**Hand-over note after the visit to the midwifery school**

They need a full-body birthing simulator: a life-size jointed woman with a motor-driven fetus inside. Students practise births on her, then resuscitate her.

- **Volume and price:** 400 a year, middle of the market.
- **Body:** adult woman, 1.5 to 1.85 m tall, under 30 kg so that two people can lift her. She lies on a hospital bed with the backrest raised. Hips and knees bend to at least 100 degrees, and limbs stay where they are put.
- **Birth:** 210 mm of travel at up to 2 mm/s. A normal birth takes 89 N; allow 150 N sustained and 200 N peak. The fetus turns 180 degrees each way from face down, with 2 N m at 8 rpm. It weighs up to 2.3 kg, comes head first or breech, and ends in the student's hands. It must stay put if the power fails.
- **Open belly:** births are also shown with the belly open and hands inside, so finger gaps follow ISO 13854 (25 mm).
- **Rough handling:** 100 N sideways on the emerging head, 80 N on the cord, 50 N on a hand with the arm at the end of its swing.
- **Resuscitation:** compressions 50 to 60 mm deep, 110 a minute, up to 500 N. A mask or a 7 mm tracheal tube must fill the lungs.
- **Needles:** injections in thigh and upper arm, infusions in the forearm with Luer fittings.
- **Connections:** 12 V adapter, 5.5 x 2.1 mm plug, at most 20 W. Their trolley units stay: birth controller, heart sounds and resuscitation monitor, on GX12 plugs with 4, 3 and 5 pins.
- **Upkeep:** the school changes worn soft parts itself.

We have the usual teaching-model workshop for plastics, rubber, textiles and assembly. Regular suppliers cover machining, sheet metal, castings, thermoforming, laminates, printing, injection tools, springs and electronics.

---

**Two machines in one trunk**

The birth needs a long, slow push low in the body. Resuscitation needs a short, hard stroke above the same place. The trunk is only about 605 mm long inside, so these two fight for room. Everything else is posed by hand.

The drive cases are 89 N for a birth, 150 N sustained and 200 N peak. The hardest handling case is 100 N across the fetal head, because the head stands far from its bearings.

**Where 210 mm of stroke fits**

A ram in line with the canal is the obvious layout. Measured from the hips, the fetal rump starts at 269 mm, and the turning unit with its motor ends at about 470. A ram behind it, at least 210 long when shut, would reach 680, but the chest ends inside at 535. So the screw lies on the floor under the fetus, and a carriage carries the turning unit above it.

A belt would also fit, but it needs a brake. A Tr10 x 2 screw has a lead angle of 4 degrees against a friction angle of nearly 9, so it holds without power.

The guide bars are 419 mm long and can't enter a belly opening of 304. The trunk therefore parts at the waist, round a 4 mm stainless flange that holds the drive. Feet in front and jack screws behind take its tilt to the floor of the trunk.

**The carriage wants to tilt**

The push acts 97 mm above the screw, on slides 50 mm long. At a friction of 0.2, 89 N presses each end of the slides with 89 x 97 / (50 - 3.2) = 184 N. The thrust is then 89 + 2 x 0.2 x 184 = 163 N. The screw is about 31 percent efficient and takes 1.03 N mm per newton, so a birth needs 0.17 N m and the 200 N peak 0.38 N m. A 36 mm planetary gearmotor gives 0.6 N m at 60 rpm, and 60 x 2 mm a minute is 2 mm/s.

Acetal slides run on 16 mm square aluminium bars. Round rods would need bushes and separate seats, whereas square bar stops roll and takes screws on its flats. The motor current is limited to 0.70 A, which should stall the drive near 270 N.

**A fetus that is pushed, turned and pulled off**

A second gearmotor, 8 rpm and 3 N m, turns a stainless spindle in two 6002 bearings 34 mm apart. With 100 N on the crown, about 350 mm ahead, the rear bearing sees 1,030 N and the front one 1,130 N, under half their static rating.

The spindle ends in a 16 x 12 mm pin. Its shoulder pushes, its flats turn, and a sprung ball lets go when the student pulls. A threaded or latched joint would need a tool or a second hand. An 18 mm aluminium spine carries the load to the neck. 100 N across the middle of the head, about 185 mm from its tenon, gives 18.5 N m, or 55 MPa; at the very crown it would be 70 MPa.

The skull has the same socket, for a breech birth. There the drive's pin pushes a small lock pin into the spine, so that the neck stays straight.

**A canal that gives way**

The canal is 116 x 130 mm. Shoulders and hips are 104 wide, and the head is 90 x 102 without ears and nose, so both pass at any angle. The holder is a plain ABS tube with a flange, injection-moulded with 0.5 degrees of draft.

Cervix and outlet are 2 mm silicone. The cervix unfolds to 48 mm before it stretches. A head girth of about 300 mm is then twice the opening's own 151: 100 percent strain, where this silicone breaks at 700. The ends of the slots strain more, so tearing there needs a test. A 4 mm steel ring clamps its rim.

**A chest that straddles the drive**

One central spring would stand where the carriage parks. Two posts, 86 mm either side, leave 5 mm to the bars. The steel plate between them sinks 64 mm and then meets rubber buffers, 3 mm above the carriage cover. Each spring has a rate of about 3.55 N/mm and 6 mm of preload, so the pair gives 2 x 3.55 x 56 = 398 N at 50 mm and about 500 N at 64. Two lung bags lie on the plate, under a buttoned silicone skin.

**Limbs that stay by friction**

Ratchets click and hold only in steps, so the hinges squeeze rubber washers. A headed steel sleeve, 1.5 mm shorter than its fork, lets the screw set the squeeze without crushing the shell. Heavy hinges add springs, which make up for creep.

The hip is a 72 mm radius ball in a cup, drawn in by a 1,700 N spring. I estimate 11 to 15 N m of hold. An 800 N spring would give 5 to 7. A thigh of 1.6 kg raised 45 degrees, with 1.3 kg of shin and foot hanging from the knee, asks 9.81 x (1.6 x 0.19 + 1.3 x 0.39) x 0.7 = 5.6 N m, so that might leave no margin. The spring's wing nut takes about 0.2 x 1,700 x 0.008 = 2.7 N m, and pliers finish it through the pad opening.

**Twenty-two shapes of hollow shell**

Injection moulding would need halves and glued seams for every limb. Laminate feels hard. Rotomoulded vinyl gives closed, skin-like shells from cheap moulds, which suits 400 sets. Walls are 5 mm on trunk and legs, 4 on arms and skull, and 2 on hands and feet. The process asks for even walls and rounded inner edges; openings are routed and holes drilled afterwards.

Sheet parts are laser-cut, and drive parts turned or milled from bar. Small barbed fittings and the jaw are printed, since they are few and intricate.

**Face, airway and needles**

A firm skull bears the mask. A 2.5 mm silicone face buttons on at ears and nose, so that chin and cheeks follow the jaw. A rubber lining leads to a windpipe of 11 mm bore. Foam pads in thigh and shoulder take injections, and the openings behind them give access to the hip and arm bolts. A vein loop lies in a closed trough in the forearm.

**Bought parts and leads**

Motors, screw and nut, bearings, switches, connectors, eyes, lungs, wig and gown are bought. Four leads leave the left flank. The rotation motor's lead is a coiled cord, clipped at both ends. Each bronchus hangs in a loop that rolls as the chest sinks.

**Order of assembly**

1. Build and set the drive on the bench.
2. Fit head, arms, flank panel and chest plate to the chest.
3. Slide in the drive from the waist, plug its leads through the chest opening and run up the jack screws. Hang in the airway and button on the chest skin.
4. Fit canal and legs to the pelvis.
5. Plug on the fetus, join the halves, set down the front feet, and snap on the belly.

Pads, veins and chest skin pull off by hand. So does the face, once the wig is peeled off its hook and loop strips. Cervix and outlet need a few screws.

**Check against the brief**

- **Price at 400 a year:** not costed; moulds, parts and labour must be priced before release.
- **Height:** met, about 1.65 m. **Bed:** met, drawn on a backrest raised 12 degrees. **Mass:** estimated at 23 kg, to be weighed.
- **Posing:** range met, 120 degrees at hip and knee. A straight raised leg needs about 10 N m, and so a hip spring of at least 800 x 10 / 5 = 1,600 N. The 1,700 N spring gives 5 x 1,700 / 800 = 10.6 N m at the low estimate, which is hardly a margin. Whether it holds the leg, and whether the vinyl bears it, has to be tested; until then bed or stirrup must carry the leg. A bent leg and the other joints are to be tested.
- **Descent:** met up to 150 N. On the motor's ratings 200 N takes 0.38 of 0.6 N m, but the peak is missed with a dry screw and the current limit at its lowest: the drive would then stall at about 198 N. Each board's limit must be trimmed to its 0.70 A.
- **Turning and 2.3 kg fetus:** the weight is met, as 23 N is under a quarter of the 100 N that the spindle bears. The current limit is set for 2.3 N m. Its scatter could bring that down to about 2.0, which leaves no margin, so this limit needs trimming too, and the turning force is to be tested.
- **Holding without power:** met along the canal, by the screw. In turning, the 721 to 1 gearing should hold; to be tested.
- **Head first and breech:** met, by a socket at each end. In a breech, 100 N across the rump would put 1.7 kN on the neck lock. That stays open: a stronger lock has to be worked out, and until then nobody may lever there.
- **Finger gaps:** missed in part. The slides stop 25 mm short of the front block, but stop screws and one switch stand in that gap. At the rear it closes to 1 mm, 82 mm behind the edge of the belly opening. Pressure-sensitive edges must stop the drive and back it off before it crushes a finger; the room for them has to be worked out.
- **100 N on the head:** to be tested. The spindle sees about 106 MPa at its front bearing, against a yield of at least 190. The thin place is the waist flange. At full travel the crown is 440 mm ahead of it, and 100 N sideways puts 44 N m on two lugs 144 mm apart, or 306 N each. Taken as free strips, 28 x 4 mm and 28 long, they see 306 x 28 / (28 x 16 / 6) = 115 MPa. A flange of 3 mm would see over 200, about all that the steel bears. The bonds, and the vinyl that ends the neck's nod, need the same test.
- **80 N on the cord:** to be tested.
- **50 N on a hand:** missed in part. The swing stop isn't shown to hold: 28.8 N m loads the vinyl round its plate's four bolts with 8 MPa, and a moulded chest must show whether it creeps. The twist joint in the upper arm sees 50 N x 435 mm = 21.8 N m, and its 130 N spring keeps it shut only up to 130 N x 29 mm = 3.8 N m. Beyond that it would gape until the spring is solid, so a steel sleeve inside the spring stops it. The bolt then pulls with 21.8 / 0.029 = 750 N, and its bare 10 mm head presses 49 mm² of vinyl with 15 MPa. Steel plates moulded into both end walls must spread that pull. The closed upper arm takes no loose plate, so how the mould holds them has to be worked out. Whether the walls then bear it has to be tested.
- **Compressions:** depth and force met; spring life to be tested. The pace is met: under 1 kg of plate on 7.1 N/mm swings at over 13 Hz, against 1.8 Hz asked.
- **Ventilation:** to be tested. The tracheal tube must pass a ring of 10 mm bore, tight for some 7 mm tubes. If one sticks, the ring needs a wider bore.
- **Infusions and injections:** met, by foam pads of 132 x 82 mm in the thigh and 72 x 42 in the upper arm, and a vein between two Luer stopcocks in each forearm.
- **Supply:** missed at worst, 1.66 A or 19.9 W with the heart sounds on and both motors' current limits 10 percent high, but 20.9 W if the adapter is 5 percent high too. Trimmed limits would bring that to 1.53 A and 19.2 W, to be measured. **Plugs:** met, 5.5 x 2.1 mm and GX12 with 4, 3 and 5 pins.
- **Upkeep:** met for pads, veins, chest skin, cervix, outlet and face. The wig lies over the face's upper edge, so hook and loop holds it instead of glue. To be tested for the mouth lining. Alone it would need glue and a new ear clamp, so the spare comes ready joined to its windpipe. The clamp is 20 mm high, and the teeth part 34. The old windpipe pulls a cord up through the neck, and the cord draws the new one down: 14 mm of hose through holes of 15.

The fetal head is under term size. Whether the school can teach with it must be asked; its answer isn't in yet. The belly cover has no interlock, since that would bar the open births, and the flank switch alone can be out of reach. The adapter's 12 V lead therefore has a latching stop button, which hangs on the bed rail within reach. It stops the drive, but doesn't back it off a finger. Homing closes the rear gap, so it must not begin when the button is released: the drive waits for a new command from the birth controller. Nor does the current limit guard fingers, only the motor: with slippery slides a stall could reach about 500 N. That I don't accept, hence the sensitive edges.

The model that follows still lacks the finger edges, the arm's plates, the trimmed current limits and the stronger neck lock. All four hold up its release.

design.py (build123d, millimetres) builds the pieces and their assembly, and ends with product, the parts list, where each made piece names the folder of its shop programs. Its other words: bodies: what moves as one, the first standing still; joins: how the copies of a body hold; joints: a tree, each at 0 in the pose drawn; stops: copies that meet at the end of a range; couples: gears, screws, belts and cables; springs: their two ends; cables: drawn only; order: each copy with the way it comes from, and how far; show: about six seconds of the product at work; stands: false if it is held, hung or bolted down; bends: pressed aside as the other moves; yearly: how many are made in a year; spec: the ratings, loads, sizes and flows of such a product; drives: what moves each axis; tools: tool points with their payload; unit: two parts of one bought reducer or screw. Part 1 of 6:

FILE: design.py
"""Full-body birthing simulator: a jointed vinyl manikin with a motor-driven fetus."""

import math
from bisect import bisect
from collections import namedtuple
from functools import cache
from itertools import accumulate

from build123d import *


# Each link has X toward the head, Z toward the front, and its origin on its own joint.
# A row of a skin is (x, half width, back, front, height of the widest line, fullness, sideways shift).
LEFT, RIGHT = -1, 1
SIDES = {"left": LEFT, "right": RIGHT}
FAR = 300

# ---- Skeleton
HIP_HEIGHT, HIP_Y, HIP_CANT = 109.8, 142, 15
THIGH, SHIN, KNEE_BACK = 388, 366, 20
SHOULDER_X, SHOULDER_Y, SHOULDER_Z = 476, 197, -10
UPPER_ARM, FOREARM, TWIST_X = 260, 225, 140
NECK_X, NECK_Z, NECK_RISE = 572, 12, 32

# ---- Pose
RECLINE, NECK_TURN, NECK_NOD = 12, 0, 16
HIP_SWIVEL, HIP_SPREAD = {LEFT: 8.5, RIGHT: 9}, {LEFT: 3, RIGHT: 17}
ANKLE_DROP, KNEE_BEND = {LEFT: 0, RIGHT: -20}, {LEFT: 0, RIGHT: 2}
ARM_RAISE, ARM_SPREAD, ARM_TWIST = {LEFT: 25.5, RIGHT: -4}, {LEFT: 16.5, RIGHT: 17}, {LEFT: 92.3, RIGHT: -30}
ELBOW_BEND, WRIST_BEND = {LEFT: 47.5, RIGHT: 0}, {LEFT: 26, RIGHT: 0}

# ---- Walls of the vinyl shells: a firm grade (Shore D 55) for skull, trunk and limbs, a soft one (Shore A 60) for hands, feet, belly and fetus
TRUNK_WALL, BELLY_WALL, LEG_WALL, ARM_WALL, SOFT_WALL, SMALL_WALL = 5, 3.5, 5, 4, 3, 2
SEAM, LAND, INNER_ROUND, FOREARM_ROUND, FINE_ROUND = 0.8, 8, 0.7, 0.5, 0.4

# ---- Ranges, from the straight limb
HIP_RANGE, SPREAD_RANGE, KNEE_RANGE, ANKLE_RANGE = (-12, 120), 45, 120, 25
RAISE_RANGE, LIFT_RANGE, ELBOW_RANGE, WRIST_RANGE = (-5, 170), 90, 110, 75
TURN_RANGE, NOD_RANGE, JAW_RANGE = 45, 25, 25
TRAVEL, FACE_DOWN, COMPRESSION = 210, 90, 64
ROTATION_RANGE = (FACE_DOWN - 180, FACE_DOWN + 180)  # a birth may start from any position of the head

# ---- Trunk
BACK_Z, DECK_Z, FLANK_Y = -120, 98, 148
CROTCH_X, WAIST_X, FLANGE_T = -75, 215, 4
PELVIS = [(-90, 40, -62, 76, 0, 2.8), (-80, 74, -78, 94, 0, 2.8), (-69, 100, -88, 105, 0, 2.8), (-45, 150, -98, 114, 0, 2.8), (0, 188, -110, 123, 0, 3),
          (60, 200, -123, 127, 0, (3.1, 3.3)), (140, 182, -123, 127, 0, (3.1, 3.4)), (225, 145, -123, 126, 0, (3.4, 3.8))]
CHEST = [(205, 147, -123, 126, 0, (3.5, 3.9)), (260, 151, -124.5, 122, 0, (3.3, 4.6)), (330, 153, -127, 112, 0, (3.3, 4.6)), (400, 154, -128, 111, 0, (3.3, 4.6)),
         (450, 158, -127, 100, 0, (2.7, 4.4)), (492, 160, -123, 82, 0, (2.4, 3.6)), (520, 138, -112, 66, 0, (2.2, 2.6)), (536, 78, -62, 58, 0, 2.1),
         (546, 54, -38, 54, 0, 2)]
# A mound is (x, y, reach toward the feet, reach toward the head, reach sideways, height, how far its ends bow toward the feet).
BUST, NAVEL = [(385, 82, 42, 66, 50, 20)], [(104, 0, 10, 10, 10, -5)]
BELLY = [(-46, 88, 90, 146, 104, (2.2, 3.5)), (40, 102, 90, 166, 104, (2.2, 3.5)), (90, 117, 90, 178, 104, (2.2, 4)), (150, 130, 90, 180, 104, (2.2, 4)),
         (215, 122, 90, 168, 104, (2.2, 4)), (255, 117, 90, 155, 104, (2.2, 4)), (332, 110, 90, 141, 104, (2.2, 3.5))]
BELLY_END = 42

# ---- Legs
HIP_R, CUP_PLAY, CUP_RIM, HIP_SLOT_AIM = 72, 0.04, 7, 47
HIP_SWEEP = [(-10, -2), (55, 3), (120, 19), (90, 75), (-10, 52)]  # flexion and spread that the cup leaves free
LEG = [(-790, 32, -35, 34, 0, 2.5), (-754, 35, -35, 34, 0, 2.5), (-720, 35, -36, 36, 0, 2.3), (-662, 40, -44, 44, 0, 2.2), (-595, 48, -62, 46, -8, 2.2),
       (-520, 54, -69, 43, -16, 2.2), (-450, 51, -60, 41, -20, (2.2, 2.6)), (-403, 50, -53, 41, -20, (2.2, 3.2)), (-373, 50, -53, 40, -20, (2.2, 3.2)),
       (-330, 55, -60, 46, -14, (2.2, 2.6)), (-240, 67, -76, 72, -4, 2.2), (-160, 74, -79, 76, 0, 2.1), (-80, 71, -72, 72, 0, 2), (-10, 67, -67, 67, 0, 2)]
KNEE_R, KNEE_BLADE, KNEE_TONGUE, KNEE_WIDTH, KNEE_FRONT = 25, 40, 36, 98, 78
ANKLE_R, ANKLE_WIDTH = 28, 68
SHIN_SEAM, SHIN_BOLT, SHIN_WIDTH = 104, 92, 77  # above the ankle bolt
SPIGOT_D, SPIGOT_L = 56, 34
TONGUE, TONGUE_R, FRICTION_T = 20, 13, 1
# A fork's slot is (radius of the tongue, width, the two angles between which the tongue swings).
KNEE_SLOT, KNEE_CORNER = (KNEE_BLADE, KNEE_TONGUE + 2 * FRICTION_T, 180, 270), 2.5
ANKLE_SLOT = (TONGUE_R, TONGUE + 2 * FRICTION_T, 155, 270)
THIGH_PAD, THIGH_PAD_X, THIGH_PAD_TURN, THIGH_PAD_DEPTH = (132, 82, 36), -190, 62, 32
PAD_LIP, PAD_DRAFT, THIGH_PAD_STEM = 2.5, 4, (100, 66, 30)
# A band round a hand or foot is (x, z of its back; x, z of its palm or sole; y of its two edges; how far toward the back it is widest; fullness of back and sole).
# A digit is its joints from root to tip, each (x, y, z, radius).
FOOT_TILT, FOOT_LEAN, SOLE_X, TOE_SWEEP = 13, 3, -69, 400
FOOT = [(36, 31, 36, -31, -31, 31, 0.5, 2.3, 2.3), (8, 31, 4, -31, -32, 32, 0.5, 2.3, 2.3), (-8, 33, -18, -33, -32, 32, 0.5, 2.3, 2.2),
        (-15, 38, -39, -49, -32, 32, 0.5, 2.2, 2.4), (-19, 44, -65, -57, -33, 33, 0.5, 2.1, 3.4), (-22, 51, -71, -28, -33, 35, 0.4, 2, 4.4),
        (-26, 60, -69, 12, -34, 39, 0.35, 2, 3), (-31, 73, -67, 50, -39, 43, 0.35, 2, 2.7), (-37, 92, -72, 86, -48, 48, 0.4, 2.2, 3),
        (-42, 109, -73, 112, -46, 47, 0.45, 2.8, 3)]
ARCH, INSTEP_SLOPE = (30, -34, 38, 36, 17), 0.1  # z and y of its crown, reach along and across, height
TOES = [[(-56, -31.5, 127, 11), (-54, -30.5, 139, 12.5), (-59, -29.5, 157, 12)],
        [(-54, -9, 129, 7.5), (-50, -9, 143, 8), (-61, -9, 160, 7.5)],
        [(-55, 8, 127, 7), (-51, 7.5, 141, 7.5), (-62, 7, 156, 7.5)],
        [(-56, 24, 125, 6.5), (-52, 23.5, 137, 7.5), (-63, 22.5, 150, 7)],
        [(-58, 40, 122, 6.5), (-54, 39.5, 131, 7), (-63, 37.5, 143, 7)]]

# ---- Arms
SHOULDER_R, SHOULDER_WIDTH = 41, SHIN_WIDTH
SHOULDER = [(-150, 42, -41, 41), (-90, 43, -41, 45), (-30, 42, -41, 44), (SHOULDER_R, 41, -41, 41)]
ELBOW_R, ELBOW_CROWN, ELBOW_TONGUE, ELBOW_EAR_R, ELBOW_LIP = 32, 125, 44, 30, 10
ARM = [(-274, 28, -34, 20, 0, (2, 2.5)), (-251, 31, -34.5, 24, 0, (2, 2.5)), (-230, 33.5, -35.5, 19, 0, (2, 2.4)), (-210, 36, -38, 31), (-188, 39, -40, 39),
       (-164, 41, -42, 42), (-130, 41, -42, 42)]
ELBOW_WIDTH, WRIST_R, WRIST_WIDTH = SHIN_WIDTH, 18, 54
LOWER_ARM = [(-253, 28, -20, 20, 0, 3.2), (-220, 28, -20, 20, 0, 3.2), (-180, 31, -24, 24, 0, 2.5), (-120, 40, -34, 34, 0, 2.1), (-68, 44, -39, 37, 0, 2.1),
             (-48, 43.5, -39, 31, 0, (2.1, 2.2)), (-29, 42, -38, 19.5, 0, (2.1, 2.4)), (-13, 40.5, -35.5, 28, 0, 2.7), (0, 39.5, -32.5, 31.5, 0, 2.9), (12, 38, -29.5, 29.5, 0, 2.8),
             (20, 36, -24.5, 24.5, 0, 2.6), (26, 31.5, -18, 18, 0, 2.3), (30.5, 20, -9, 9)]
PALM = [(40, -20, 40, 20, 27, -27, 0.5, 3, 3), (5, -20, 5, 20, 27, -27, 0.5, 3, 3), (-18, -19, -18, 19, 28, -28, 0.5, 2.8, 2.8),
        (-35, -18, -35, 21, 34, -35, 0.45, 2.2, 3), (-72, -16, -72, 15, 44, -36, 0.4, 2.2, 3), (-96, -14, -96, 13, 47, -37, 0.45, 2.4, 3)]
PALM_HOLLOW = (-62, 4, 26, 16, 5)  # x and y of its middle, reach along and across, depth
FINGERS = [[(-108, 36, 3, 8), (-127, 35, 4, 8.5), (-143, 33, 9, 7.5), (-160, 30, 17, 6.5)],
           [(-112, 16, 0, 8.5), (-138, 16, 1, 9.5), (-161, 15, 8, 8.5), (-181, 14.5, 19, 7)],
           [(-114, -4.5, -1, 9), (-140, -4.5, 0, 10), (-165, -3, 7, 8.5), (-187, -0.5, 19, 7)],
           [(-112, -26, 1, 9), (-136, -25, 1, 9.5), (-158, -21.5, 7, 8.5), (-178, -17, 17, 7)]]
THUMB, THUMB_BAND = [(-71, -49.5, 9, 9.5), (-88, -48.5, 14, 10.5), (-107, -48.5, 18, 10.5), (-133, -44.5, 21, 8.5)], 3
SHOULDER_SLOT = (TONGUE_R, TONGUE + 2 * FRICTION_T, -90, 0)
WRIST_SLOT = (17, TONGUE + 2 * FRICTION_T, 90, 270)
SHOULDER_PAD, SHOULDER_PAD_X, SHOULDER_PAD_DEPTH, SHOULDER_PAD_STEM, SHOULDER_STEM_X = (72, 42, 16), -84, 24, (50, 42, 16), 11
VEIN_D, VEIN_Y = 4, 12
VEIN_PAD, VEIN_PAD_AT, VEIN_SLOPE, VEIN_TURN, VEIN_EXIT, VEIN_PEGS = (100, 36, 10), (-110, 0, 25.5), 5, -30, (28, 46), (-28, 34)
STOPCOCKS = {LEFT: [(173, -252, -46), (193, -276, -59)],
             RIGHT: [(139, 372, -62), (187, 362, -62)]}

# ---- Head
NECK_RIM, NECK_WIDTH, HEAD_WIDTH, SKULL_WALL, FACE_T = -10.5, 98, 148, 4, 2.5
HEAD = [(-18, 50, -50, 50), (1, 50, -50, 50), (8, 50.5, -51, 56), (13, 51, -52, 71), (21, 53.5, -53, 88, 0, (1.9, 2)), (34, 59, -56, 98, 0, (1.9, 2)),
        (62, 68, -64, 101, 0, (2.15, 2)), (96, 74, -79, 99, 0, (2.5, 2.3)), (125, 74, -88, 97, 0, (2.5, 2.3)), (150, 74, -89, 99, 0, (2.5, 2.2)),
        (231, 74, -88, 98, 0, (2.4, 2.2))]
CROWN = 66
MOUTH_X, EYE_X, EYE_Y = 60, 123, 32
SKULL = [(100, 0, 14, 20, 13, 5), (EYE_X, 26, 15, 14, 19, -7), (96, 42, 24, 16, 22, 3)]  # nose, sockets, cheekbones
FACE = [(92, 0, 8, 19, 9.5, 12.5), (118, 0, 22, 16, 7, 3), (87.5, 13, 5.5, 7.5, 6, 8), (82, 0, 4, 6, 3.5, 3),  # nose, bridge, wings, septum
        (69, 0, 3.5, 7, 24, 4.5, 6), (71, 5.5, 3, 7, 3.5, 1), (54, 0, 5.5, 4, 21, 5.5, -3),  # upper lip, its two ridges, lower lip
        (32, 0, 12, 10, 19, 4), (84, 37, 22, 20, 15, 4), (139, 30, 6, 10, 22, 2, 4)]  # chin, cheeks, brows
FACE_EDGE = [(3, 150), (3, 36), (30, 16), (76, -10), (136, -10), (170, 12), (190, 50), (190, 150)]  # x, z
FACE_NET = ([(6, 46, 4), (46, 76, 5), (76, 176, 2), (176, 188, 4), (188, 250, 7)], [(0, 24, 2), (24, 60, 3), (60, 80, 5), (80, 171, 10)])  # from, to and step: along and round
WIG = [(6, 68, -78, 30, -20, 2.3), (22, 79, -90, 44, -16, 2.3), (60, 86, -97, 66, -6, 2.4), (100, 87, -100, 96, 2, 2.5), (150, 87, -101, 112, 8, 2.4), (247, 86, -100, 112, 8, 2.3)]
HAIRLINE = [(-10, -14), (66, -16), (90, -26), (134, -26), (144, 16), (130, 38), (160, 54), (176, 82), (180, 130), (-10, 130)]
MOUTH, EYE, ALMOND_TIP = (58, 6.5, 2), (31, 6.5, 5), 1.6
EYE_Z, EYEBALL_R, EYEBALL_IN, EYE_BODY, EYE_DEPTH, LID_T, GLUE_GAP = 93, 21, 4, (19, 32, 9.5), 16, 1.8, 0.02
IRIS_D, IRIS_SEAT, CORNEA = 13, 4, 1
NOSTRIL, NOSTRIL_D = (84.5, 7.5), 6.5
EAR_X, EAR_Z, EAR_RISE, EAR_SLOPE, EAR_PEGS = 108, 7, 9, 17, (-6, 12)
PEG_D, PEG_BARB = 8, 0.8  # on the silicone pieces
# Round the ear from the front of its helix: a point of the rim, a point of the concha, and the depth of the furrow between them.
EAR = [((14, -14), (7, -7), 4), ((26, -10), (11, -5), 6), ((31, 2), (12, -1), 6), ((25, 14), (10, 3), 6), ((10, 19), (5, 6), 6), ((-5, 16), (-2, 6), 5),
       ((-15, 7), (-6, 3), 2), ((-27, 7), (-9, 0), 0), ((-32, -4), (-12, -4), 0), ((-24, -12), (-12, -8), 0), ((-12, -15), (-6, -7), 0), ((0, -16), (0, -5), 0)]
# From its root over the helix into the concha: share of the way from concha to rim, share of its height, rise, share of the furrow.
EAR_FOLDS = [(0.6, 0, -8, 0), (0.6, 0.35, -4, 0), (1.04, 1, -4, 0), (1.04, 1, 1.5, 0), (0.78, 1, 2, 0), (0.68, 1, 2, 1), (0.38, 1, 2, 0.2), (0.05, 1, 1, 0.2), (-0.1, 0, 2, 0)]
NECK_BALL_R, NECK_BALL_WIDTH, NECK_BALL_TOP, NECK_BORE, NECK_HATCH = 44, 84, 26, 90, 64
JAW_AT, JAW_WIDTH, JAW_T, JAW_PIN, JAW_TAIL, JAW_SPRING_Y, JAW_PLAY = (88, 0, 26), 52, 6, 3, 10, 23, 0.3
CHIN, CHIN_W = [(52, 75), (51, 85), (44.5, 92), (43.5, 96), (35, 95), (36, 84)], 22
JAW_ANGLE, JAW_BODY, RAMUS_T, SPRING_PILOT = (57, 46), (9, 56, 22), 5, (3.6, 2)  # x, z of its angle; its body's front and back from the lips, and radius
UPPER_TEETH, DENTAL_ARCH = (60, 8, 104), (40, 6, 10)  # edge, height and front; radius, thickness, degrees a tooth
LOWER_TEETH, LOWER_TEETH_R, LOWER_TEETH_W, GUM_BEAD = (114, 116.5, 117.5, 123), 75, 28, 0.5  # edge, bead, neck and root in degrees about the pin
GUM, TEETH_W, ROOF_T, GUM_POST, NOSE_DUCT_D, NOSE_SPIGOT_Z = ((77, 99), 68, 80), 38, 4, (10, 30, 5), 4.5, 104
PALATE_SCREW, PALATE_SCREW_LEAN, JAW_WINDOW, JAW_WINDOW_X = (90, 24, 98), 9, (68, 76, 20), 43
SPOT_ABOVE, NUT_SLOT, NUT_DEPTH = 1.5, (7.3, 2.5), 8  # from the palate screws' heads, which lie just under the curved skull
LIPS_Z, LIPS_R = 99, 62  # the back of the lips
SKULL_HATCH, SKULL_HATCH_X = (92, 82, 16), 146  # under the wig
THROAT_AT, THROAT_TILT, THROAT_L, THROAT_R, THROAT_H, LINING_RIM, HOSE_SEAT, AIRWAY_R = (MOUTH_X, 0, 100), 14, 58, 29, 21, 2.5, 12, 18.5
FERRULE, FERRULE_RIM, BARB_L = (10, 12, 13), 1.5, 4  # bore, root and barb
EAR_CLAMP_W, EAR_CLAMP_T, EAR_CLAMP_BITE = 5, 0.5, 0.6
THROAT_END = THROAT_L + THROAT_R * math.radians(90 + THROAT_TILT)
# The rows of the throat count from the lips, along its bend.
THROAT = [*((s, half, -THROAT_H / 2, THROAT_H / 2, 0, 3) for s, half in ((-16, 31), (18, 31), (THROAT_L, 17))), (THROAT_END - 22, 11, -9.5, 9.5, 0, 2.3),
          (THROAT_END - 6, 7.5, -7.5, 7.5), (THROAT_END + 1, 7.5, -7.5, 7.5)]

# ---- Cross bolts and sprung bolts
SLEEVE_D, SLEEVE_HOLE, HEAD_D, HEAD_T, SLEEVE_THREAD, DRIVER_SLOT = 9, 9.2, 15, 2, 15, (1.5, 1)
TAKE_UP = 1.5  # a sleeve is this much shorter than its fork, so that the screw sets the friction
FRICTION_D, KNEE_WASHER_D, NECK_WASHER, FRICTION_SQUEEZE = 25, 38, (16, 3.5), 0.2
SPRING_HOLE, NECK_SPACER_D = 14.25, 14
DISC_D, DISC_T, DISC_GAP, STOP_R, STOP_SLOT = 58, 1, 0.9, 20, 7.6
STOP_PLATE, STOP_PLATE_T, STOP_PLATE_BOLTS, SWING_SLOT = (60, 96, 30), 2, (14, 35), 9
KNUCKLE_FACE, KNUCKLE_T, STUD_DEPTH = FLANK_Y + STOP_PLATE_T + DISC_GAP - SHOULDER_Y, 4.5, 20
SHOE_D, SHOE_T, HIP_SPACER_D = 36, 6, 10
# A spring is (wire, outside diameter, active coils, free length, fitted length).
HIP_SPRING, LARGE_SPRING, SMALL_SPRING = (5, 25, 4, 42.5, 34), (3.5, 20, 5, 38, 30), (2, 14, 5, 26, 19)  # the hip's gives 1,700 N
SHOULDER_SPRING, ELBOW_SPRING, KNEE_SPRING = (2.2, 14, 6, 34, 23.5), (1.8, 14, 2.5, 16, 11.5), (2.2, 14, 6, 34, 25)  # 250, 105 and 220 N
CHEST_SPRING, JAW_SPRING = (2.9, 23, 25, 172, 166), (0.5, 5, 6, 13, 11)  # the chest takes 400 N at 50 deep, 470 at 60 and 500 at its buffers
PITCH = {2: 0.4, 3: 0.5, 4: 0.7, 5: 0.8, 6: 1, 8: 1.25}  # ISO 261
CLEAR = {2: 2.4, 3: 3.4, 4: 4.5, 5: 5.5, 6: 6.6, 8: 9, 10: 11}  # ISO 273
SINK, LEAD_IN = {4: 9.2, 5: 11.5, 6: 13.7}, 0.5  # for ISO 10642
PRESS, PLUNGER_PRESS, LIMB_PRESS = 0.01, 0.04, 0.1  # interference of a bearing, a plunger and a fetal pin
WASHER = {4: (4.3, 12, 1), 5: (5.3, 15, 1.2), 6: (6.4, 18, 1.6), 8: (8.4, 30, 2), 10: (10.5, 30, 2)}
HIP_SPACER_L = TRUNK_WALL + LEG_WALL + SHOE_T + WASHER[10][2] + HIP_SPRING[4]
HANGING, STANDING = (Align.CENTER, Align.CENTER, Align.MAX), (Align.CENTER, Align.CENTER, Align.MIN)

# ---- Cavity and birth canal
CAVITY = [(-6, 48), (40, 82), (110, 98), (298, 98)]
WAIST_HALF, WAIST_SILL, CAVITY_R = 100, -103, 24
FLANGE_BOLTS = [(s * 119, z) for s in (LEFT, RIGHT) for z in (44, -48)]
COVER_SNAPS = [(-22, -34), (-22, 34), (150, -112), (150, 112), (311, 0)]
CANAL_Z, INLET = 11, (116, 130, 58)
CANAL_SNAPS = [(-44, 62), (44, 62), (0, -76)]  # from the canal's axis
CANAL_PLATE, CANAL_PLATE_Z = (124, 160, 28), -6
POST_L, HOLDER_T, HOLDER_WALL, HOLDER_DRAFT, HOLDER_ROUND, SKIRT_L = 45, 3, 2.5, 0.5, 1, 5
RING_W, RING_T, RING_EAR, RING_BOSS = 4, 4, 16, 11
INSERT_T, BEAD_W, BEAD_T, CERVIX_DEPTH, OUTLET_DEPTH, OUTLET_SLIT = 2, 5, 1.5, 30, 36, (14, 90, 7)
OUTLET_FOLD = (8, -7, 41, 11, 18)  # x and z of its centre, the radii along and across it, and its lean
CERVIX_OS, CERVIX_FOLDS, FOLD_W, FOLD_REACH = 20, 6, 6, 24
STUD_NECK, STUD_RISE, STUD_HEAD, SNAP_D, SNAP_HOLE, SNAP_T, STUD_SQUEEZE, SPEAKER_JACK = 8.2, 3, 9.6, 15, 13, 0.3, 0.4, (310, -28)
PLACENTA_AT, FLANK_SLOPE, PLACENTA, PLACENTA_T, FLOOR_PATCH_X = (152, 172, -10), 19, (108, 136), 20, 60
LOBE, LOBE_GROOVE, PLACENTA_SHIFT = 44, (3, 7), 9
PATCH_D, PATCH_T, LINER, LINER_X, LINER_Z, SPEAKER_STEP, PLUG_NOTCH = 40, 2, (170, 124, 60), 136, 152, 56, (42, 18, 9)

# ---- Birth drive; heights count from the lead screw
SCREW_Z, LEAD = -86, 2  # Tr10x2
SPINDLE_Z = CANAL_Z - SCREW_Z
BAR, BAR_Y, BAR_END = 16, 62, 500  # cold-drawn square bar, EN 754-4: 0 to 0.11 under size
BAR_IN, BAR_OUT = BAR_Y - BAR / 2, BAR_Y + BAR / 2
CARRIAGE_X, CARRIAGE_L, SLIDE_L, SLIDE_WALL, SLIDE_PLAY, KEEL = 339, 40, 50, 6, 0.25, -14
SLIDE_X = CARRIAGE_X + CARRIAGE_L - SLIDE_L
CARRIAGE_HALF, CARRIAGE_TOP, CARRIAGE_H = BAR_IN - SLIDE_WALL, BAR + SLIDE_WALL, 35
SLIDE_H, SLIDE_FLOOR = 20, SLIDE_WALL - SLIDE_PLAY
BLOCK_T, OVERRUN, MOTOR_BLOCK_X = 12, 1, 418
FINGER_GAP, TRAVEL_STOP_D = 25, 7  # ISO 13854: the slides stop this far from the front block, on screw heads under the bars
FRONT_STOP_X, REAR_BLOCK_X = SLIDE_X - TRAVEL - OVERRUN, SLIDE_X + SLIDE_L + OVERRUN
FRONT_BLOCK_X = FRONT_STOP_X - FINGER_GAP
FEET_Y, FOOT_BASE, FOOT_STUD, PROP_Y = 28, (16, 4), 20, 42  # levelling feet in front, jack screws behind
SCREW_BEARING, SPINDLE_BEARING, SEAL = (6, 10.2, 19, 6), (15, 20.4, 32, 9), (20, 35, 7)  # 626, 6002, DIN 3760
NUT_D, NUT_BOLTS, NUT_FLANGE, JOURNAL_END = 14, 11, 4, 406
COUPLING_X, COUPLING_L, COUPLING_D, COUPLING_BORE = 395, 25, 16, 11
MOTOR_D, MOTOR_BOSS, MOTOR_BOLTS, MOTOR_SHAFT, MOTOR_SHAFT_L, SHAFT_FLAT = 36, 22, 28, 8, 20, 3.5  # 36 mm planetary gearmotor
GEARBOXES, CAN_L, ENCODER_L = (33, 40), 30, 10
BOX_X, BOX_L, BOX_W, BOX_TOP, BOX_FEET, NOSE_D, NOSE_L, PLATE_T, PLATE_BOLTS = 325, 62, 60, 21, 25, 40, 20, 3, 16
FRONT_SEAT, REAR_SEAT, INDEX_X, COLLAR_L = 8, 42, 30, 4  # from the front of the spindle housing
SPINDLE_BORE, CLIP = (8.2, 17), (14.3, 1.1)  # groove for DIN 471 15
CROSS_PIN, CROSS_PIN_Z, DRIVE_SLOT = (3, 14), 8, (3.1, 6)
MAGNET, MAGNET_SEAT, INDEX_D, INDEX_L, INDEX_TIP = (4, 2), (4.05, 2.4), 6, 30, 9
GUARD_W, GUARD_SCREW_Y, GUARD_GAP = 38, 14, 1
PIN, PIN_L, POCKET, DETENT_X, DETENT_D, PLUNGER_L = (16, 12, 3.5), 30, (16.3, 12.3, 3.3), 20, 4, 6
ADAPTER, ADAPTER_L, SOCKET_L, SOCKET_RIM = (24, 20, 3.5), 50, 52, 2
FLANGE = [(62, 98), (62, 134), (-60, 134), (-92, 118), (-110, 88), (-116, 50)]  # z, y
TAB_L, TAB_H, TAB_SCREWS = 38, 28, (16, 30)
HOUSING_X, HOUSING_END, HOUSING_H, HOUSING_FLAP, SHEET_T, FLAP_GAP = 396, 478, 62, 22, 1.5, 2
COVER_L, COVER_H, COVER_SCREW_Z = 130, 44, -16
LEAD_D, P_CLIP_W, P_CLIP_T, P_CLIP_REACH, COVER_CLIP, HOUSING_CLIP = 4, 8, 1.5, 8, (70, -21), (472, 56)
MOTOR_COIL, SPEAKER_COIL = (12, 9, 38), (8, 20, 54)  # retractile cords: radius, turns, length at rest
BOARD, BOARD_X, BOARD_HOLES, BOARD_RISE, BOARD_T = (76, 134), 460, 22, 12, 2
SENSOR_BOARD, SENSOR_AT = (72, 34), (432, -53)
HEADERS = {"supply": (30, -50), "controller": (30, -33), "sound": (30, -15), "speaker": (30, 0), "descent": (30, 22), "end": (30, 59),
           "rotation": (30, 43), "home": (-28, -45)}  # on the drive board
MONITOR_HEADER, PRESSURE_PORT = (0, -10), (10, 7)  # on the sensor board
# A subminiature microswitch, from the line of its holes: its lever trips at SWITCH_TRIP +- 0.8, and gives 1.2 more.
SWITCH_BODY, SWITCH_L, SWITCH_T, SWITCH_HOLES, LEVER_TIP, LEVER_CURL, SWITCH_TRIP = (-2.9, 7.3), 19.8, 6.4, 9.5, 11.7, 1.6, 10.7
SWITCH_BACK = SWITCH_TRIP - OVERRUN
SWITCH_Y, SWITCH_PLATE, SWITCH_PLATE_T, SWITCH_SLOTS, SWITCH_SETTING = 59, ((-15, 4), 20), 2, (-9, 7), 1.5

# ---- Chest: resuscitation plate, lungs, flank panel
STERNUM_X, STERNUM_Z, POST_Y = 385, 102, 86
CHEST_OPENING, CHEST_OPENING_X, CHEST_OPENING_Z, SKIN_T = (156, 216, 24), 420, (52, 135), 2
SKIN_EDGE, SKIN_STUDS = [(336, 8), (424, 8), (466, 54), (508, 54), (508, 160), (336, 160)], [(354, 26), (406, 26)]  # x, z
CHEST_PLATE, STERNUM_T, CHEST_BASE, BASE_T, BASE_SCREWS = (70, 192, 12), 4, (80, 196, 24), 5, (28, 60)
WING_L, WING_W, WING_DROP = 62, 58, 34
FLOOR_Z = BACK_Z + TRUNK_WALL
POST_D, POST_H, POST_THREAD, TUBE_D, TUBE_SEAT, TUBE_PLAY, TUBE_PIN, TUBE_PIN_Z, TUBE_PIN_PLAY = 22, 46, 13, 16, 20, 0.05, 3, 7, 0.5
GUIDE_L, ROD_D, ROD_PLAY, ROD_HEAD, ROD_HEAD_T, ROD_SCREW, ROD_THREAD = 30, 10, 0.2, 12, 4, 5, 10
BUFFER_T, RETURN_BUFFER_T = 6, 2
TUBE_L = STERNUM_Z - COMPRESSION - BUFFER_T - (FLOOR_Z + BASE_T + POST_H - TUBE_SEAT)
ROD_L = COMPRESSION + BUFFER_T + GUIDE_L + RETURN_BUFFER_T
LUNG_T, LUNG_SPIGOT = 9, 10  # empty
WINDPIPE, BRONCHUS, PRESSURE_LINE = (14, 11), (9, 6), (4, 2.5)  # silicone hoses, outside and bore; the windpipe takes a 7 mm tracheal tube, and is corrugated between plain cuffs
BARB = 1.15  # a barb is this many times the bore of its hose
PANEL_AT, PANEL, PANEL_WINDOW, PANEL_PITCH = (352, -FLANK_Y, -54), (136, 38, 5), (114, 24, 5), 20
LEAD_PINS = {"Lead": 4, "Sound": 3, "Monitor": 5}  # birth controller, heart sounds, resuscitation monitor: no plug fits another's socket
PLUG_L, CROSS_AT, CROSS_L, CLIP_RISE, STERNUM_PAD = 30, (496, 0, 32), 20, 6, (40, 6)
CROSS_BODY, CROSS_GALLERY, BRONCHUS_Y, TAPPING_X = (16, 20, 16), (7, 15), 5, -5.5

# ---- Fetus: X from the rump to the crown. Shoulders and hips are 104 wide, and pass the canal at any angle
FETAL_NECK, FETAL_CROWN, FETAL_DOME, FETAL_COLLAR, FETAL_COLLAR_WIDTH, FETAL_BALL_R, FETAL_BALL_WIDTH = 182, 284, 52, 172, 46, 20.5, 34.8
FETAL_HEAD = [(168, 23, -26, 26, 0, 3.6), (188, 23, -26, 27, 0, 3.6), (198, 33, -36, 40, 0, 2.3), (214, 43, -48, 46), (232, 45, -55, 47), (290, 45, -56, 46)]  # 90 x 102
FETAL_FACE = [(219, 0, 6, 10, 7, 5), (206, 0, 5, 5, 10, 3), (229, 17, 6, 6, 9, -3), (211, 21, 10, 10, 10, 2)]
SKULL_PLUG = (19, 6, 1.5)
FETAL_EAR, SUTURE, FONTANELLES = (224, 10, 7, 4), (3, 1.2), [(27, 8, 2), (-28, 5, 1.5)]  # x or z, reach, height or depth
FETAL_TRUNK = [(-5, 19, -18, 18, 0, 2.4), (6, 27, -29, 28, 0, 2.8), (28, 32, -37, 36, 0, 3.2), (84, 33, -41, 40, 0, 3), (132, 33, -37, 34, 0, 3.2), (149, 31, -31, 27, 0, 3.2),
               (158, 22, -21, 19, 0, 2.6), (163, 16, -14.5, 14.5, 0, 2.2), (176, 14, -13, 13)]
FETAL_HIP, FETAL_SHOULDER, FETAL_NAVEL, FETAL_WIDTH, CORD_D = (28, 15), (138, -13), (76, 0, 40), 53, 8
FETAL_THIGH_L, FETAL_KNEE_R, FETAL_ARM_L, FETAL_ELBOW_R, FETAL_LIMB_WIDTH = 72, 12, 56, 10, 24
FETAL_THIGH = [(-90, 13, -13.5, 13.5, 0, 2.8), (-70, 13.5, -13.5, 13.5, 0, 2.8), (-30, 13.5, -15, 15, 0, 2.6), (15, 14.5, -15, 15, 0, 2.6)]
FETAL_SHIN = [(-80, 11.5, -13, 36, 4, 2.5), (-68, 11, -12, 33.5, 3, 2.4), (-60, 10, -10, 16), (-50, 10, -10, 11), (-26, 12, -14, 12), (-6, 12, -13.5, 13.5, 0, 2.4),
              (12, 12, -13, 13, 0, 2.4)]
FETAL_ARM = [(-70, 12.5, -11.5, 11.5, 0, 2.8), (-54, 13, -11.5, 11.5, 0, 2.8), (-25, 13.5, -12, 12, 0, 2.6), (13, 15, -13, 13, 0, 2.6)]
FETAL_FOREARM = [(-72, 7, -11, 10), (-56, 8, -11, 11), (-45, 8, -8.5, 8.5), (-22, 11.5, -11.5, 11.5), (10, 11.5, -11.5, 11.5, 0, 2.4)]
FETAL_TONGUE, FETAL_TONGUE_R, FETAL_GAP, FETAL_HINGE_GAP, FETAL_PIN, FETAL_NECK_PIN, FETAL_THREAD, FETAL_TAKE_UP = 8, 5.5, 1.6, 0.8, 5, 6, 7, 1
FETAL_WASHER, FETAL_HINGE_WASHER, LIMB_SPRING = (6, 18, 2), (5, 11, 1), (0.9, 7.5, 9, 33, 20.5)  # its 32 N hold 0.09 N m, three times a straight leg
LIMB_CUP_D, LIMB_CUP_BORE, LIMB_CUP_FLOOR = 11, 8.2, 2
SPINE_D, TENON_L, TENON_SEAT, SPINE_TONGUE, SPINE_NOSE = 18, 17.5, 18, (10, 12, 14), (8, 3)  # tongue: width, pin to root, pin to tip
CLEVIS, CLEVIS_PLAY = (22, 16), 0.2
LOCK_D, LOCK_PLAY, LOCK_STROKE, LOCK_COLLAR, LOCK_SPRING = 6, 0.1, 7, (8, 2), (0.5, 8, 8, 26, 20)
FETAL_WAIST, WAIST_SEAM = 58, (1.5, 0.6)
CORD_BORE, CORD_BARB, CORD_SPIGOT, NAVEL_STEM_D, NAVEL_SEAT, ANCHOR, ANCHOR_WELL = 5, 6.4, 14, 6, 12, (26, 2), (14, 11)
FETAL_KNEE_RANGE, FETAL_NOD, COLLAR_WINDOW, BALL_WINDOW = 125, 27, (38, 43, 14), (24, 34, 4)
FETAL_RANGES = {"hip": (-10, 180), "knee": (-FETAL_KNEE_RANGE, 0), "shoulder": (-60, 100), "elbow": (0, ELBOW_RANGE)}
FETAL_KNEE_SLOT = (FETAL_TONGUE_R, FETAL_TONGUE + 2 * FETAL_HINGE_GAP, 180, 180 + FETAL_KNEE_RANGE)
FETAL_ELBOW_SLOT = (FETAL_TONGUE_R, FETAL_TONGUE + 2 * FETAL_HINGE_GAP, 180 - ELBOW_RANGE, 180)
FETAL_HIP_BEND, FETAL_KNEE_BEND, FETAL_ARM_BEND, FETAL_ELBOW_BEND = 20, 120, 0, 0  # loaded head first; for a breech birth the legs lie straight up the trunk

# ---- Gown: each row is x and the points (y, z) over which the cloth lies, from her left to her right
CLOTH_T, HEM_X, HEM_SLOPE, COLLAR_X, COLLAR_R, ARMHOLE = 1.5, -200, 28, 548, 68, (412, 26)
GOWN = [
    (-275, [(-262, -50), (-238, 5), (-222, 68), (-166, 109), (-104, 84), (-62, 14), (20, -28), (104, 0), (146, 76), (216, 106), (272, 80), (292, 24), (298, -40)]),
    (-200, [(-274, -62), (-240, -6), (-221, 76), (-157, 113), (-94, 86), (-52, 26), (20, -8), (88, 14), (130, 80), (200, 111), (264, 84), (285, 22), (291, -56)]),
    (-125, [(-286, -80), (-242, -22), (-215, 68), (-153, 105), (-96, 96), (-48, 84), (8, 82), (62, 86), (116, 96), (180, 104), (243, 76), (267, 10), (271, -72)]),
    (-50, [(-280, -96), (-238, -34), (-208, 56), (-150, 94), (-98, 110), (-52, 132), (0, 139), (52, 134), (104, 114), (164, 94), (218, 56), (240, -8), (247, -88)]),
    (25, [(-268, -102), (-232, -38), (-204, 42), (-150, 84), (-104, 132), (-56, 163), (0, 171), (56, 163), (106, 132), (154, 86), (204, 40), (225, -20), (233, -100)]),
    (100, [(-258, -102), (-222, -36), (-194, 44), (-152, 102), (-110, 153), (-58, 180), (0, 187), (58, 180), (110, 153), (155, 103), (195, 45), (210, -24), (218, -104)]),
    (175, [(-236, -100), (-200, -32), (-176, 48), (-146, 106), (-108, 155), (-56, 179), (0, 185), (56, 179), (108, 155), (146, 106), (174, 46), (186, -26), (194, -106)]),
    (250, [(-216, -92), (-194, -26), (-168, 48), (-140, 100), (-102, 143), (-54, 162), (0, 167), (54, 162), (102, 143), (139, 100), (160, 44), (169, -28), (176, -108)]),
    (325, [(-206, -84), (-192, -22), (-166, 48), (-140, 96), (-102, 132), (-54, 147), (0, 148), (54, 148), (102, 134), (138, 96), (158, 42), (163, -18), (166, -80)]),
    (400, [(-196, -82), (-180, -26), (-159, 46), (-139, 94), (-102, 128), (-54, 136), (0, 131), (54, 137), (102, 129), (138, 94), (156, 42), (158, 2), (158, -38)]),
    (475, [(-176, -80), (-166, -28), (-158, 30), (-136, 72), (-98, 94), (-50, 102), (0, 102), (50, 103), (98, 96), (136, 72), (157, 30), (162, -32), (166, -108)]),
    (550, [(-150, -100), (-144, -44), (-134, 2), (-112, 34), (-80, 52), (-42, 62), (0, 65), (42, 62), (80, 52), (112, 34), (134, 2), (144, -44), (150, -104)]),
    (625, [(-124, -110), (-118, -64), (-108, -28), (-88, 0), (-62, 16), (-32, 26), (0, 29), (32, 26), (62, 16), (88, 0), (108, -28), (118, -64), (124, -110)])]
# The rows of a sleeve count along its arm, from the shoulder's bolt. It lies on top of the arm and sags under it.
GOWN_SLEEVES = {LEFT: [(-226, 46, -72, 47, -22, (2.4, 1.9), 8), (-160, 53, -92, 47, -32, (2.7, 2.1), 5), (-90, 63, -100, 47, -44, (2.6, 2.6), 5),
                       (-20, 76, -96, 47, -46, (2.7, 3), 18), (30, 72, -84, 45, -28, (2.7, 2.8), 28), (56, 56, -62, 36, -12, 2.4, 56), (68, 24, -30, 18, -6, 2, 96)],
                RIGHT: [(-208, 48, -66, 47, -22, (2.4, 2), 0), (-150, 53, -78, 47, -28, (2.7, 2.1), 0), (-90, 60, -84, 47, -32, (2.8, 2.4), -2),
                        (-20, 72, -84, 47, -32, (2.8, 2.6), -18), (28, 70, -76, 42, -24, 2.6, -34), (50, 56, -58, 30, -14, 2.4, -58), (56, 22, -34, 10, -12, 2, -96)]}
SLEEVE_NET, SLEEVE_HANG, SLEEVE_OPEN = (20, 8), 80, 90  # sections, and points on a quarter of each; how far under the seam a row's shift counts; degrees
FOLD_DEPTH, FOLDS, GOWN_SAG, UNDRESS_LEAN = 5, 9, 3.6, 14


# ======== Sculpting

def filled(row):
    """A row with all its figures: x, half width, back, front, widest line, fullness in front and behind, shift."""
    x, half, back, front, mid, full, shift = *row, *(0, 2, 0)[len(row) - 4:]
    return (x, half, back, front, mid, *(full if isinstance(full, tuple) else (full, full)), shift)


def dome(row, depth):
    """Rows that round off an end, from its tip inward."""
    x, half, back, front, mid, *rest = row
    return [(x + depth * (1 - math.cos(a)), half * math.sin(a), mid + (back - mid) * math.sin(a), mid + (front - mid) * math.sin(a), mid, *rest)
            for a in map(math.radians, range(10, 91, 10))] if depth else [row]


def stations(rows, ends=(0, 0), count=24):
    """Evenly spaced rows on fair curves through the given ones; ends are the depths of the domes."""
    rows = [filled(r) for r in rows]
    rows = dome(rows[0], ends[0]) + rows[1:-1] + dome(rows[-1], -ends[1])[::-1]
    steps = [math.hypot(b[0] - a[0], max(abs(v - u) for u, v in zip(a[1:4], b[1:4]))) for a, b in zip(rows, rows[1:])]
    rates = [[(v - u) / h for u, v in zip(a, b)] for a, b, h in zip(rows, rows[1:], steps)]
    slopes = [rates[0], *([2 * p * q / (p + q) if p * q > 0 else 0 for p, q in zip(a, b)] for a, b in zip(rates, rates[1:])), rates[-1]]
    run, out = [0, *accumulate(steps)], []
    for i in range(count):
        k = min(bisect(run, s := run[-1] * i / (count - 1)), len(steps)) - 1
        t, h = (s - run[k]) / steps[k], steps[k]
        out.append([(1 + 2 * t) * (1 - t) ** 2 * a + t * (1 - t) ** 2 * h * p + t * t * (3 - 2 * t) * b + t * t * (t - 1) * h * q
                    for a, b, p, q in zip(rows[k], rows[k + 1], slopes[k], slopes[k + 1])])
    return out


def ring(row, around):
    """Points round one section, from the middle of the back; around gives their number on a rear and on a front quarter."""
    x, half, back, front, mid, full_front, full_back, shift = row
    side = []
    for high, power, count, start in ((back - mid, full_back, around[0], 90), (front - mid, full_front, around[1], 0)):
        turns = [math.radians(abs(start - k)) for k in range(91)]
        fine = [(half * math.cos(t) / (r := (math.cos(t) ** power + math.sin(t) ** power) ** (1 / power)), mid + high * math.sin(t) / r) for t in turns]
        run = [0, *accumulate(map(math.dist, fine, fine[1:]))]
        for k in range(count):
            i = bisect(run, s := run[-1] * k / count) - 1
            side.append([u + (v - u) * (s - run[i]) / (run[i + 1] - run[i]) for u, v in zip(fine[i], fine[i + 1])])
    return [Vector(x, shift + y, z) for y, z in (*side, (0, front), *((-y, z) for y, z in side[:0:-1]))]


def levelled(points):
    """The points of an end section, laid into one plane."""
    centre = sum(points, Vector()) / len(points)
    normal = sum(((a - centre).cross(b - centre) for a, b in zip(points, points[1:] + points[:1])), Vector()).normalized()
    return [p - normal * (p - centre).dot(normal) for p in points]


def skin(rows, wall=0, ends=(0, 0), count=24, around=(6, 6), shape=None):
    """A smooth solid lofted along X through rows. shape moves each point of it; with wall it is the room inside."""
    net = [[shape(p) if shape else p for p in ring(r, around)] for r in stations(rows, ends, count)]
    n = len(net[0])
    if wall:
        net = [[p - (r[(j + 1) % n] - r[j - 1]).cross(net[min(i + 1, count - 1)][j] - net[max(i - 1, 0)][j]).normalized() * wall
                for j, p in enumerate(r)] for i, r in enumerate(net)]
    net = [levelled(net[0]), *net[1:-1], levelled(net[-1])]
    return Solid.make_loft([Wire([Edge.make_spline(r, periodic=True, parameters=list(range(n + 1)))]) for r in net])


def near(*offsets):
    return math.exp(-math.hypot(*offsets) ** 2)

def relief(mounds, above):
    """Raises mounds, mirrored left and right, on what lies in front of the height above."""
    def shape(p):
        px, py = p.X, p.Y
        rise = sum(high * math.exp(-math.hypot(off / (down if off < 0 else up), aside) ** 2.3)
                   for x, y, down, up, wide, high, *bow in mounds for at in {y, -y} for aside in [(py - at) / wide] for off in [px - x + sum(bow) * aside ** 2])
        fade = min(max((p.Z - above) / 40, 0), 1)
        return p + Vector(0, 0, rise * fade * fade * (3 - 2 * fade))
    return shape


def band(row, count):
    """Corners round a hand or foot: count of them across its back, and as many back across its palm or sole."""
    x0, z0, x1, z1, y0, y1, widest, *fullness = row
    back, sole = Vector(x0, (y0 + y1) / 2, z0), Vector(x1, (y0 + y1) / 2, z1)
    middle, corners = sole + (back - sole) * widest, []
    for crest, power, reach in zip((back, sole), fullness, (y0 - y1, y1 - y0)):
        for k in range(count):
            out = math.sin(0.9 * math.pi * (0.5 - k / (count - 1)))
            corners.append(middle + Vector(0, out * reach / 2) + (crest - middle) * (1 - abs(out) ** power) ** (1 / power))
    return corners


def digit(joints, sideways):
    """Four corners round a finger or toe at each joint, between the joints, and round its tip."""
    spots, radii = [Vector(joint[:3]) for joint in joints], [1.08 * joint[3] for joint in joints]
    bones = [(b - a).normalized() for a, b in zip(spots, spots[1:])]
    frames = []
    for a, b, before, along, r, s in zip(spots, spots[1:], bones[:1] + bones, bones, radii, radii[1:]):
        frames += [(a, before + along, r), ((a + b) / 2, along, 0.47 * (r + s))][:1 + ((b - a).length > 2 * r and b != spots[-1])]
    frames += [(spots[-1] - bones[-1] * 0.9 * radii[-1], bones[-1], radii[-1]), (spots[-1], bones[-1], 0.65 * radii[-1])]
    return [[at + side * u * r + side.cross(along).normalized() * v * r for u, v in ((-1, 1), (1, 1), (1, -1), (-1, -1))]
            for at, along, r in frames for side in [along.cross(sideways).cross(along).normalized()]]


def meshes_between(rings):
    return [(a[k - 1], a[k], b[k], b[k - 1]) for a, b in zip(rings, rings[1:]) for k in range(len(a))]


def meshes_across(ring):
    return [(ring[k], ring[k + 1], ring[-2 - k], ring[-1 - k]) for k in range(len(ring) // 2 - 1)]


def cage(rows, digits, thumb=()):
    """The net of four-sided meshes round a hand or foot: its bands, a web between each two digits, and the digits."""
    sideways = Vector(0, rows[0][5] - rows[0][4])
    bands, limbs = [band(row, 2 * len(digits)) for row in rows], [digit(joints, sideways) for joints in digits]
    roots = [*(p for rings in limbs for p in rings[0][:2]), *(p for rings in limbs[::-1] for p in rings[0][2:])]
    net = [*meshes_between([*bands, roots]), *meshes_across(roots)[1::2], *meshes_across(bands[0][::-1])]
    if thumb:
        a, b, c, d = net.pop(THUMB_BAND * len(roots) + len(roots) // 2)
        limbs.append([(d, a, b, c), *digit(thumb, sideways)])
    return net + [mesh for rings in limbs for mesh in (*meshes_between(rings), rings[-1])]


def sculpted(net, wall=0, shape=Vector):
    """The smooth solid within a net, one bicubic patch to a mesh. shape moves each corner; with wall it is the room inside."""
    number = {}
    meshes = [[number.setdefault(tuple(p), len(number)) for p in mesh] for mesh in net]
    fans = [[(*mesh[k:], *mesh[:k]) for mesh in meshes for k in range(4) if mesh[k] == n] for n in range(len(number))]

    def patches():
        knots = [sum((inner[a, b] for a, b, _, _ in fan), Vector()) / len(fan) for fan in fans]
        rim = {(a, d): (inner[a, b] + inner[a, d]) / 2 for fan in fans for a, b, _, d in fan}
        return [Face.make_bezier_surface([[knots[a], rim[a, d], rim[d, a], knots[d]], [rim[a, b], inner[a, b], inner[d, a], rim[d, c]],
                                          [rim[b, a], inner[b, c], inner[c, d], rim[c, d]], [knots[b], rim[b, c], rim[c, b], knots[c]]]) for a, b, c, d in meshes]

    def quarters():
        return [(side, patch, uv) for mesh, patch in zip(meshes, patches())
                for side, uv in zip(zip(mesh, mesh[1:] + mesh[:1]), ((0.15, 0.15), (0.85, 0.15), (0.85, 0.85), (0.15, 0.85)))]

    corners = [shape(Vector(p)) for p in number]
    inner = {(a, b): (len(fan) * corners[a] + 2 * corners[b] + corners[c] + 2 * corners[d]) / (len(fan) + 5) for fan in fans for a, b, c, d in fan}
    if wall:
        goals = {side: patch.position_at(*uv) - patch.normal_at(*uv) * wall for side, patch, uv in quarters()}
        for _ in range(4):
            inner = {side: inner[side] + goals[side] - patch.position_at(*uv) for side, patch, uv in quarters()}
    return Solid(Shell(patches()))


def polar(r, angle, centre=(0, 0)):
    return centre[0] + r * math.cos(math.radians(angle)), centre[1] + r * math.sin(math.radians(angle))


def sector(first, last):
    return (0, 0), *(polar(FAR / 2, first + (last - first) * k / 4) for k in range(5))


def slab(x=(-3 * FAR, 3 * FAR), y=(-2 * FAR, 2 * FAR), z=(-2 * FAR, 2 * FAR), wall=0):
    """All that lies between the given planes, less a wall."""
    return Solid.make_box(*(b - a - 2 * wall for a, b in (x, y, z)), Plane((x[0] + wall, y[0] + wall, z[0] + wall)))


def across(width):
    return -width / 2, width / 2


def swing_room(radius, first, last, wall, blend=0):
    """What a hinge about Y takes off a fork's end: the sector between two angles from X toward Z, outside the ears."""
    with BuildPart() as room:
        with BuildSketch(Plane.XZ) as outline:
            Polygon(*sector(first, last), align=None)
            Circle(radius, mode=Mode.SUBTRACT)
            if blend:
                fillet(outline.vertices().sort_by_distance(polar(radius, first))[0], blend)
            if wall:
                offset(amount=wall)
        extrude(amount=FAR / 3, both=True)
    return room.part


def fork_slot(radius, width, first, last, wall, corner=0):
    """The slot of a fork: all that a tongue of that radius sweeps between two angles from X toward Z."""
    with BuildPart() as slot:
        with BuildSketch(Plane.XZ):
            Polygon(*sector(first, last), align=None)
            offset(amount=radius + SEAM - corner)
        extrude(amount=width / 2 - corner, both=True)
        if wall + corner:
            offset(amount=wall + corner)
    return slot.part


def ear_rooms(radius, first, last, wall, way, tongue=TONGUE, tongue_r=TONGUE_R):
    """What a hinge about Y takes off a tongued limb that lies toward way along X: the fork's swing, all but the tongue."""
    with BuildPart() as rooms:
        with BuildSketch(Plane.XZ):
            Polygon(*sector(first, last), align=None)
            Circle(radius + SEAM)
        extrude(amount=FAR / 3, both=True)
        with BuildSketch(Plane.XZ):
            SlotCenterPoint((way * 2 * radius, 0), (0, 0), 2 * tongue_r)
        extrude(amount=tongue / 2, both=True, mode=Mode.SUBTRACT)
        if wall:
            offset(amount=wall)
    return rooms.part


def lands(width, wall):
    """Two flats on a fork for the heads of its cross bolt."""
    with BuildPart() as flats:
        with BuildSketch():
            with Locations((0, width / 2 - wall)):
                Polygon((-LAND, 0), (LAND, 0), (3 * LAND, LAND), (-3 * LAND, LAND), align=None)
            mirror(about=Plane.XZ)
        extrude(amount=FAR / 3, both=True)
    return flats.part


# ======== Holes and openings

# A hole enters at a point of a face that looks along out. A window is routed through a shell from its plane.
Bore = namedtuple("Bore", "at out d depth tapped blind", defaults=(False, False))
Window = namedtuple("Window", "name plane outline depth")
UP, DOWN, HEADWARD, FOOTWARD = (0, 0, 1), (0, 0, -1), (1, 0, 0), (-1, 0, 0)


def facing(at, out, x_dir=None):
    """A plane at that point whose Z looks along out."""
    out = Vector(out).normalized()
    x_dir = Vector(x_dir or ((0, 1, 0) if abs(out.X) > 0.9 else (1, 0, 0)))
    return Plane(at, x_dir - out * x_dir.dot(out), out)


def seat(hole, lift=0):
    """Where a screw or washer stands on a hole."""
    return facing(hole.at, hole.out).location * Pos(Z=lift)


def drill(holes, mode=Mode.SUBTRACT):
    """Drills the part that is being built."""
    for hole in holes:
        with Locations(seat(hole)):
            Cylinder(hole.d / 2, hole.depth, align=HANGING, mode=mode)
            if hole.blind:
                Cylinder(tap_drill(hole.d) / 2, hole.depth + 3 * PITCH[hole.d], align=HANGING, mode=mode)


def tap_drill(d):
    return round(d - PITCH[d] + 0.01, 1)


def rounded(width, height, radius):
    """The outline of a round, slotted or rounded window."""
    with BuildSketch() as outline:
        if 2 * radius < min(width, height):
            RectangleRounded(width, height, radius)
        elif width == height:
            Circle(radius)
        else:
            SlotOverall(max(width, height), 2 * radius, rotation=0 if width > height else 90)
    return outline.face()


def softened(corners, radius):
    with BuildSketch() as outline:
        add(Face(Wire.make_polygon(corners)))
        fillet(outline.vertices(), radius)
    return outline.face()


def both_sides(half):
    """The corners of an outline that is symmetric about X."""
    return [*half, *((x, -y) for x, y in half[::-1])]


def arc_slot(first, last, width, radius=STOP_R):
    with BuildSketch() as outline:
        SlotArc(Edge.make_circle(radius, start_angle=first, end_angle=last), width)
    return outline.face()


def almond(length, upper, lower):
    """An eye or a mouth: two arcs that meet left and right."""
    with BuildSketch() as outline:
        with BuildLine():
            ThreePointArc((0, -length / 2), (upper, 0), (0, length / 2))
            ThreePointArc((0, length / 2), (-lower, 0), (0, -length / 2))
        make_face()
        fillet(outline.vertices(), ALMOND_TIP)
    return outline.face()


def eased(room, radius):
    """The melt leaves no knife edge inside a shell."""
    sides = {}
    for face in room.faces():
        for edge in face.edges():
            sides.setdefault(edge, []).append(face)
    sharp = [edge for edge, pair in sides.items() if any(pair[0].normal_at(edge @ t).get_angle(pair[-1].normal_at(edge @ t)) > 100 for t in (0.02, 0.5, 0.98))]
    return room.solid().fillet(radius, sharp) if sharp else room


def hollowed(form, wall, windows=(), holes=(), rounding=INNER_ROUND, sinks=()):
    """A rotomoulded shell, routed and drilled."""
    with BuildPart() as shell:
        add(form(0))
        add(eased(form(wall), rounding), mode=Mode.SUBTRACT)
        with BuildPart(mode=Mode.SUBTRACT):
            for window in windows:
                with BuildSketch(window.plane):
                    add(window.outline)
                extrude(amount=-window.depth)
            drill(holes, Mode.ADD)
            for sink in sinks:
                add(sink)
    return shell.part


def other_hand(part):
    with BuildPart() as twin:
        add(part)
        mirror(about=Plane.XZ, mode=Mode.REPLACE)
    return twin.part


# ======== Outer forms of the shells; with a wall, the room inside them

KNEE = Pos(-THIGH, 0, -KNEE_BACK)
ANKLE = Pos(-THIGH - SHIN, 0, 0)
SHIN_PIN = ANKLE * Pos(X=SHIN_BOLT)
SEAM_X = -THIGH - SHIN + SHIN_SEAM
LEG_WAYS = [Vector(-math.cos(math.radians(flex)), math.tan(math.radians(spread)), math.sin(math.radians(flex))).normalized() for flex, spread in HIP_SWEEP]


def flank(side):
    x, y, z = PLACENTA_AT
    return facing((x, side * y, z), (math.tan(math.radians(FLANK_SLOPE)), side, 0))


def hip_cup(wall):
    """The room that the right thigh sweeps: its ball, drawn out along every way that the leg can point."""
    middle = sum(LEG_WAYS, Vector()).normalized()
    rim = [way * (FAR / way.dot(middle)) for way in LEG_WAYS]
    sides = [Face(Wire.make_polygon([Vector(), a, b])) for a, b in zip(rim, rim[1:] + rim[:1])]
    with BuildPart() as cup:
        add(Solid(Shell([*sides, Face(Wire.make_polygon(rim))])).fix())
        offset(amount=HIP_R + CUP_PLAY + wall)
    return Pos(0, HIP_Y, 0) * cup.part


@cache
def pelvis_form(wall):
    with BuildPart() as form:
        add(skin(PELVIS, wall, around=(9, 9)))
        add([hip_cup(wall), hip_cup(wall).mirror(Plane.XZ)], mode=Mode.SUBTRACT)
        rims = form.faces().sort_by(SortBy.AREA)[-1].edges().filter_by(Plane.YZ, reverse=True).filter_by(lambda edge: abs(edge.center().Y) > 1)
        fillet(rims, CUP_RIM - wall)
        add(slab(x=(CROTCH_X, WAIST_X), z=(BACK_Z, DECK_Z), wall=wall), mode=Mode.INTERSECT)
        for side in SIDES.values():  # flat flanks carry the placenta's patches
            add(flank(side).location * slab(z=(-wall, FAR)), mode=Mode.SUBTRACT)
    return form.part


@cache
def rib_cage(wall):
    return skin(CHEST, wall, count=33, around=(13, 17), shape=relief(BUST, 20)) & slab((WAIST_X + FLANGE_T, NECK_X - NECK_RISE), across(2 * FLANK_Y), (BACK_Z, FAR), wall)


@cache
def chest_form(wall):
    with BuildPart() as form:
        add(rib_cage(wall))
        with BuildPart(mode=Mode.SUBTRACT) as deck:
            with BuildSketch(Plane.XY.offset(DECK_Z - wall)):
                with Locations((BELLY[-1][0] + 2 + wall, 0)):
                    RectangleRounded(FAR, 2 * (FLANK_Y - 6 + wall), 100 + wall, align=(Align.MAX, Align.CENTER))
            extrude(amount=FAR / 3)
            fillet(deck.edges().group_by(Axis.Z)[0], 2 + wall)
    return form.part


@cache
def belly_form(wall):
    with BuildPart() as form:
        add(skin(BELLY, wall, (BELLY_END, BELLY_END), 48, (16, 18), relief(NAVEL, DECK_Z)))
        add(slab(z=(DECK_Z, FAR), wall=wall), mode=Mode.INTERSECT)
    return form.part


@cache
def leg_skin(wall):
    return skin(LEG, wall, count=44, around=(7, 8))


@cache
def thigh_form(wall):
    with BuildPart() as form:
        add(leg_skin(wall))
        add(slab(x=(-THIGH - 2 * KNEE_R, FAR)), mode=Mode.INTERSECT)
        Sphere(HIP_R - wall, rotation=(0, 90, 0))
        with Locations(KNEE):
            add(swing_room(KNEE_R, KNEE_FRONT, 331, wall, KNEE_R), mode=Mode.SUBTRACT)
            add(fork_slot(*KNEE_SLOT, wall, KNEE_CORNER), mode=Mode.SUBTRACT)
            add(lands(KNEE_WIDTH, wall), mode=Mode.SUBTRACT)
    return form.part
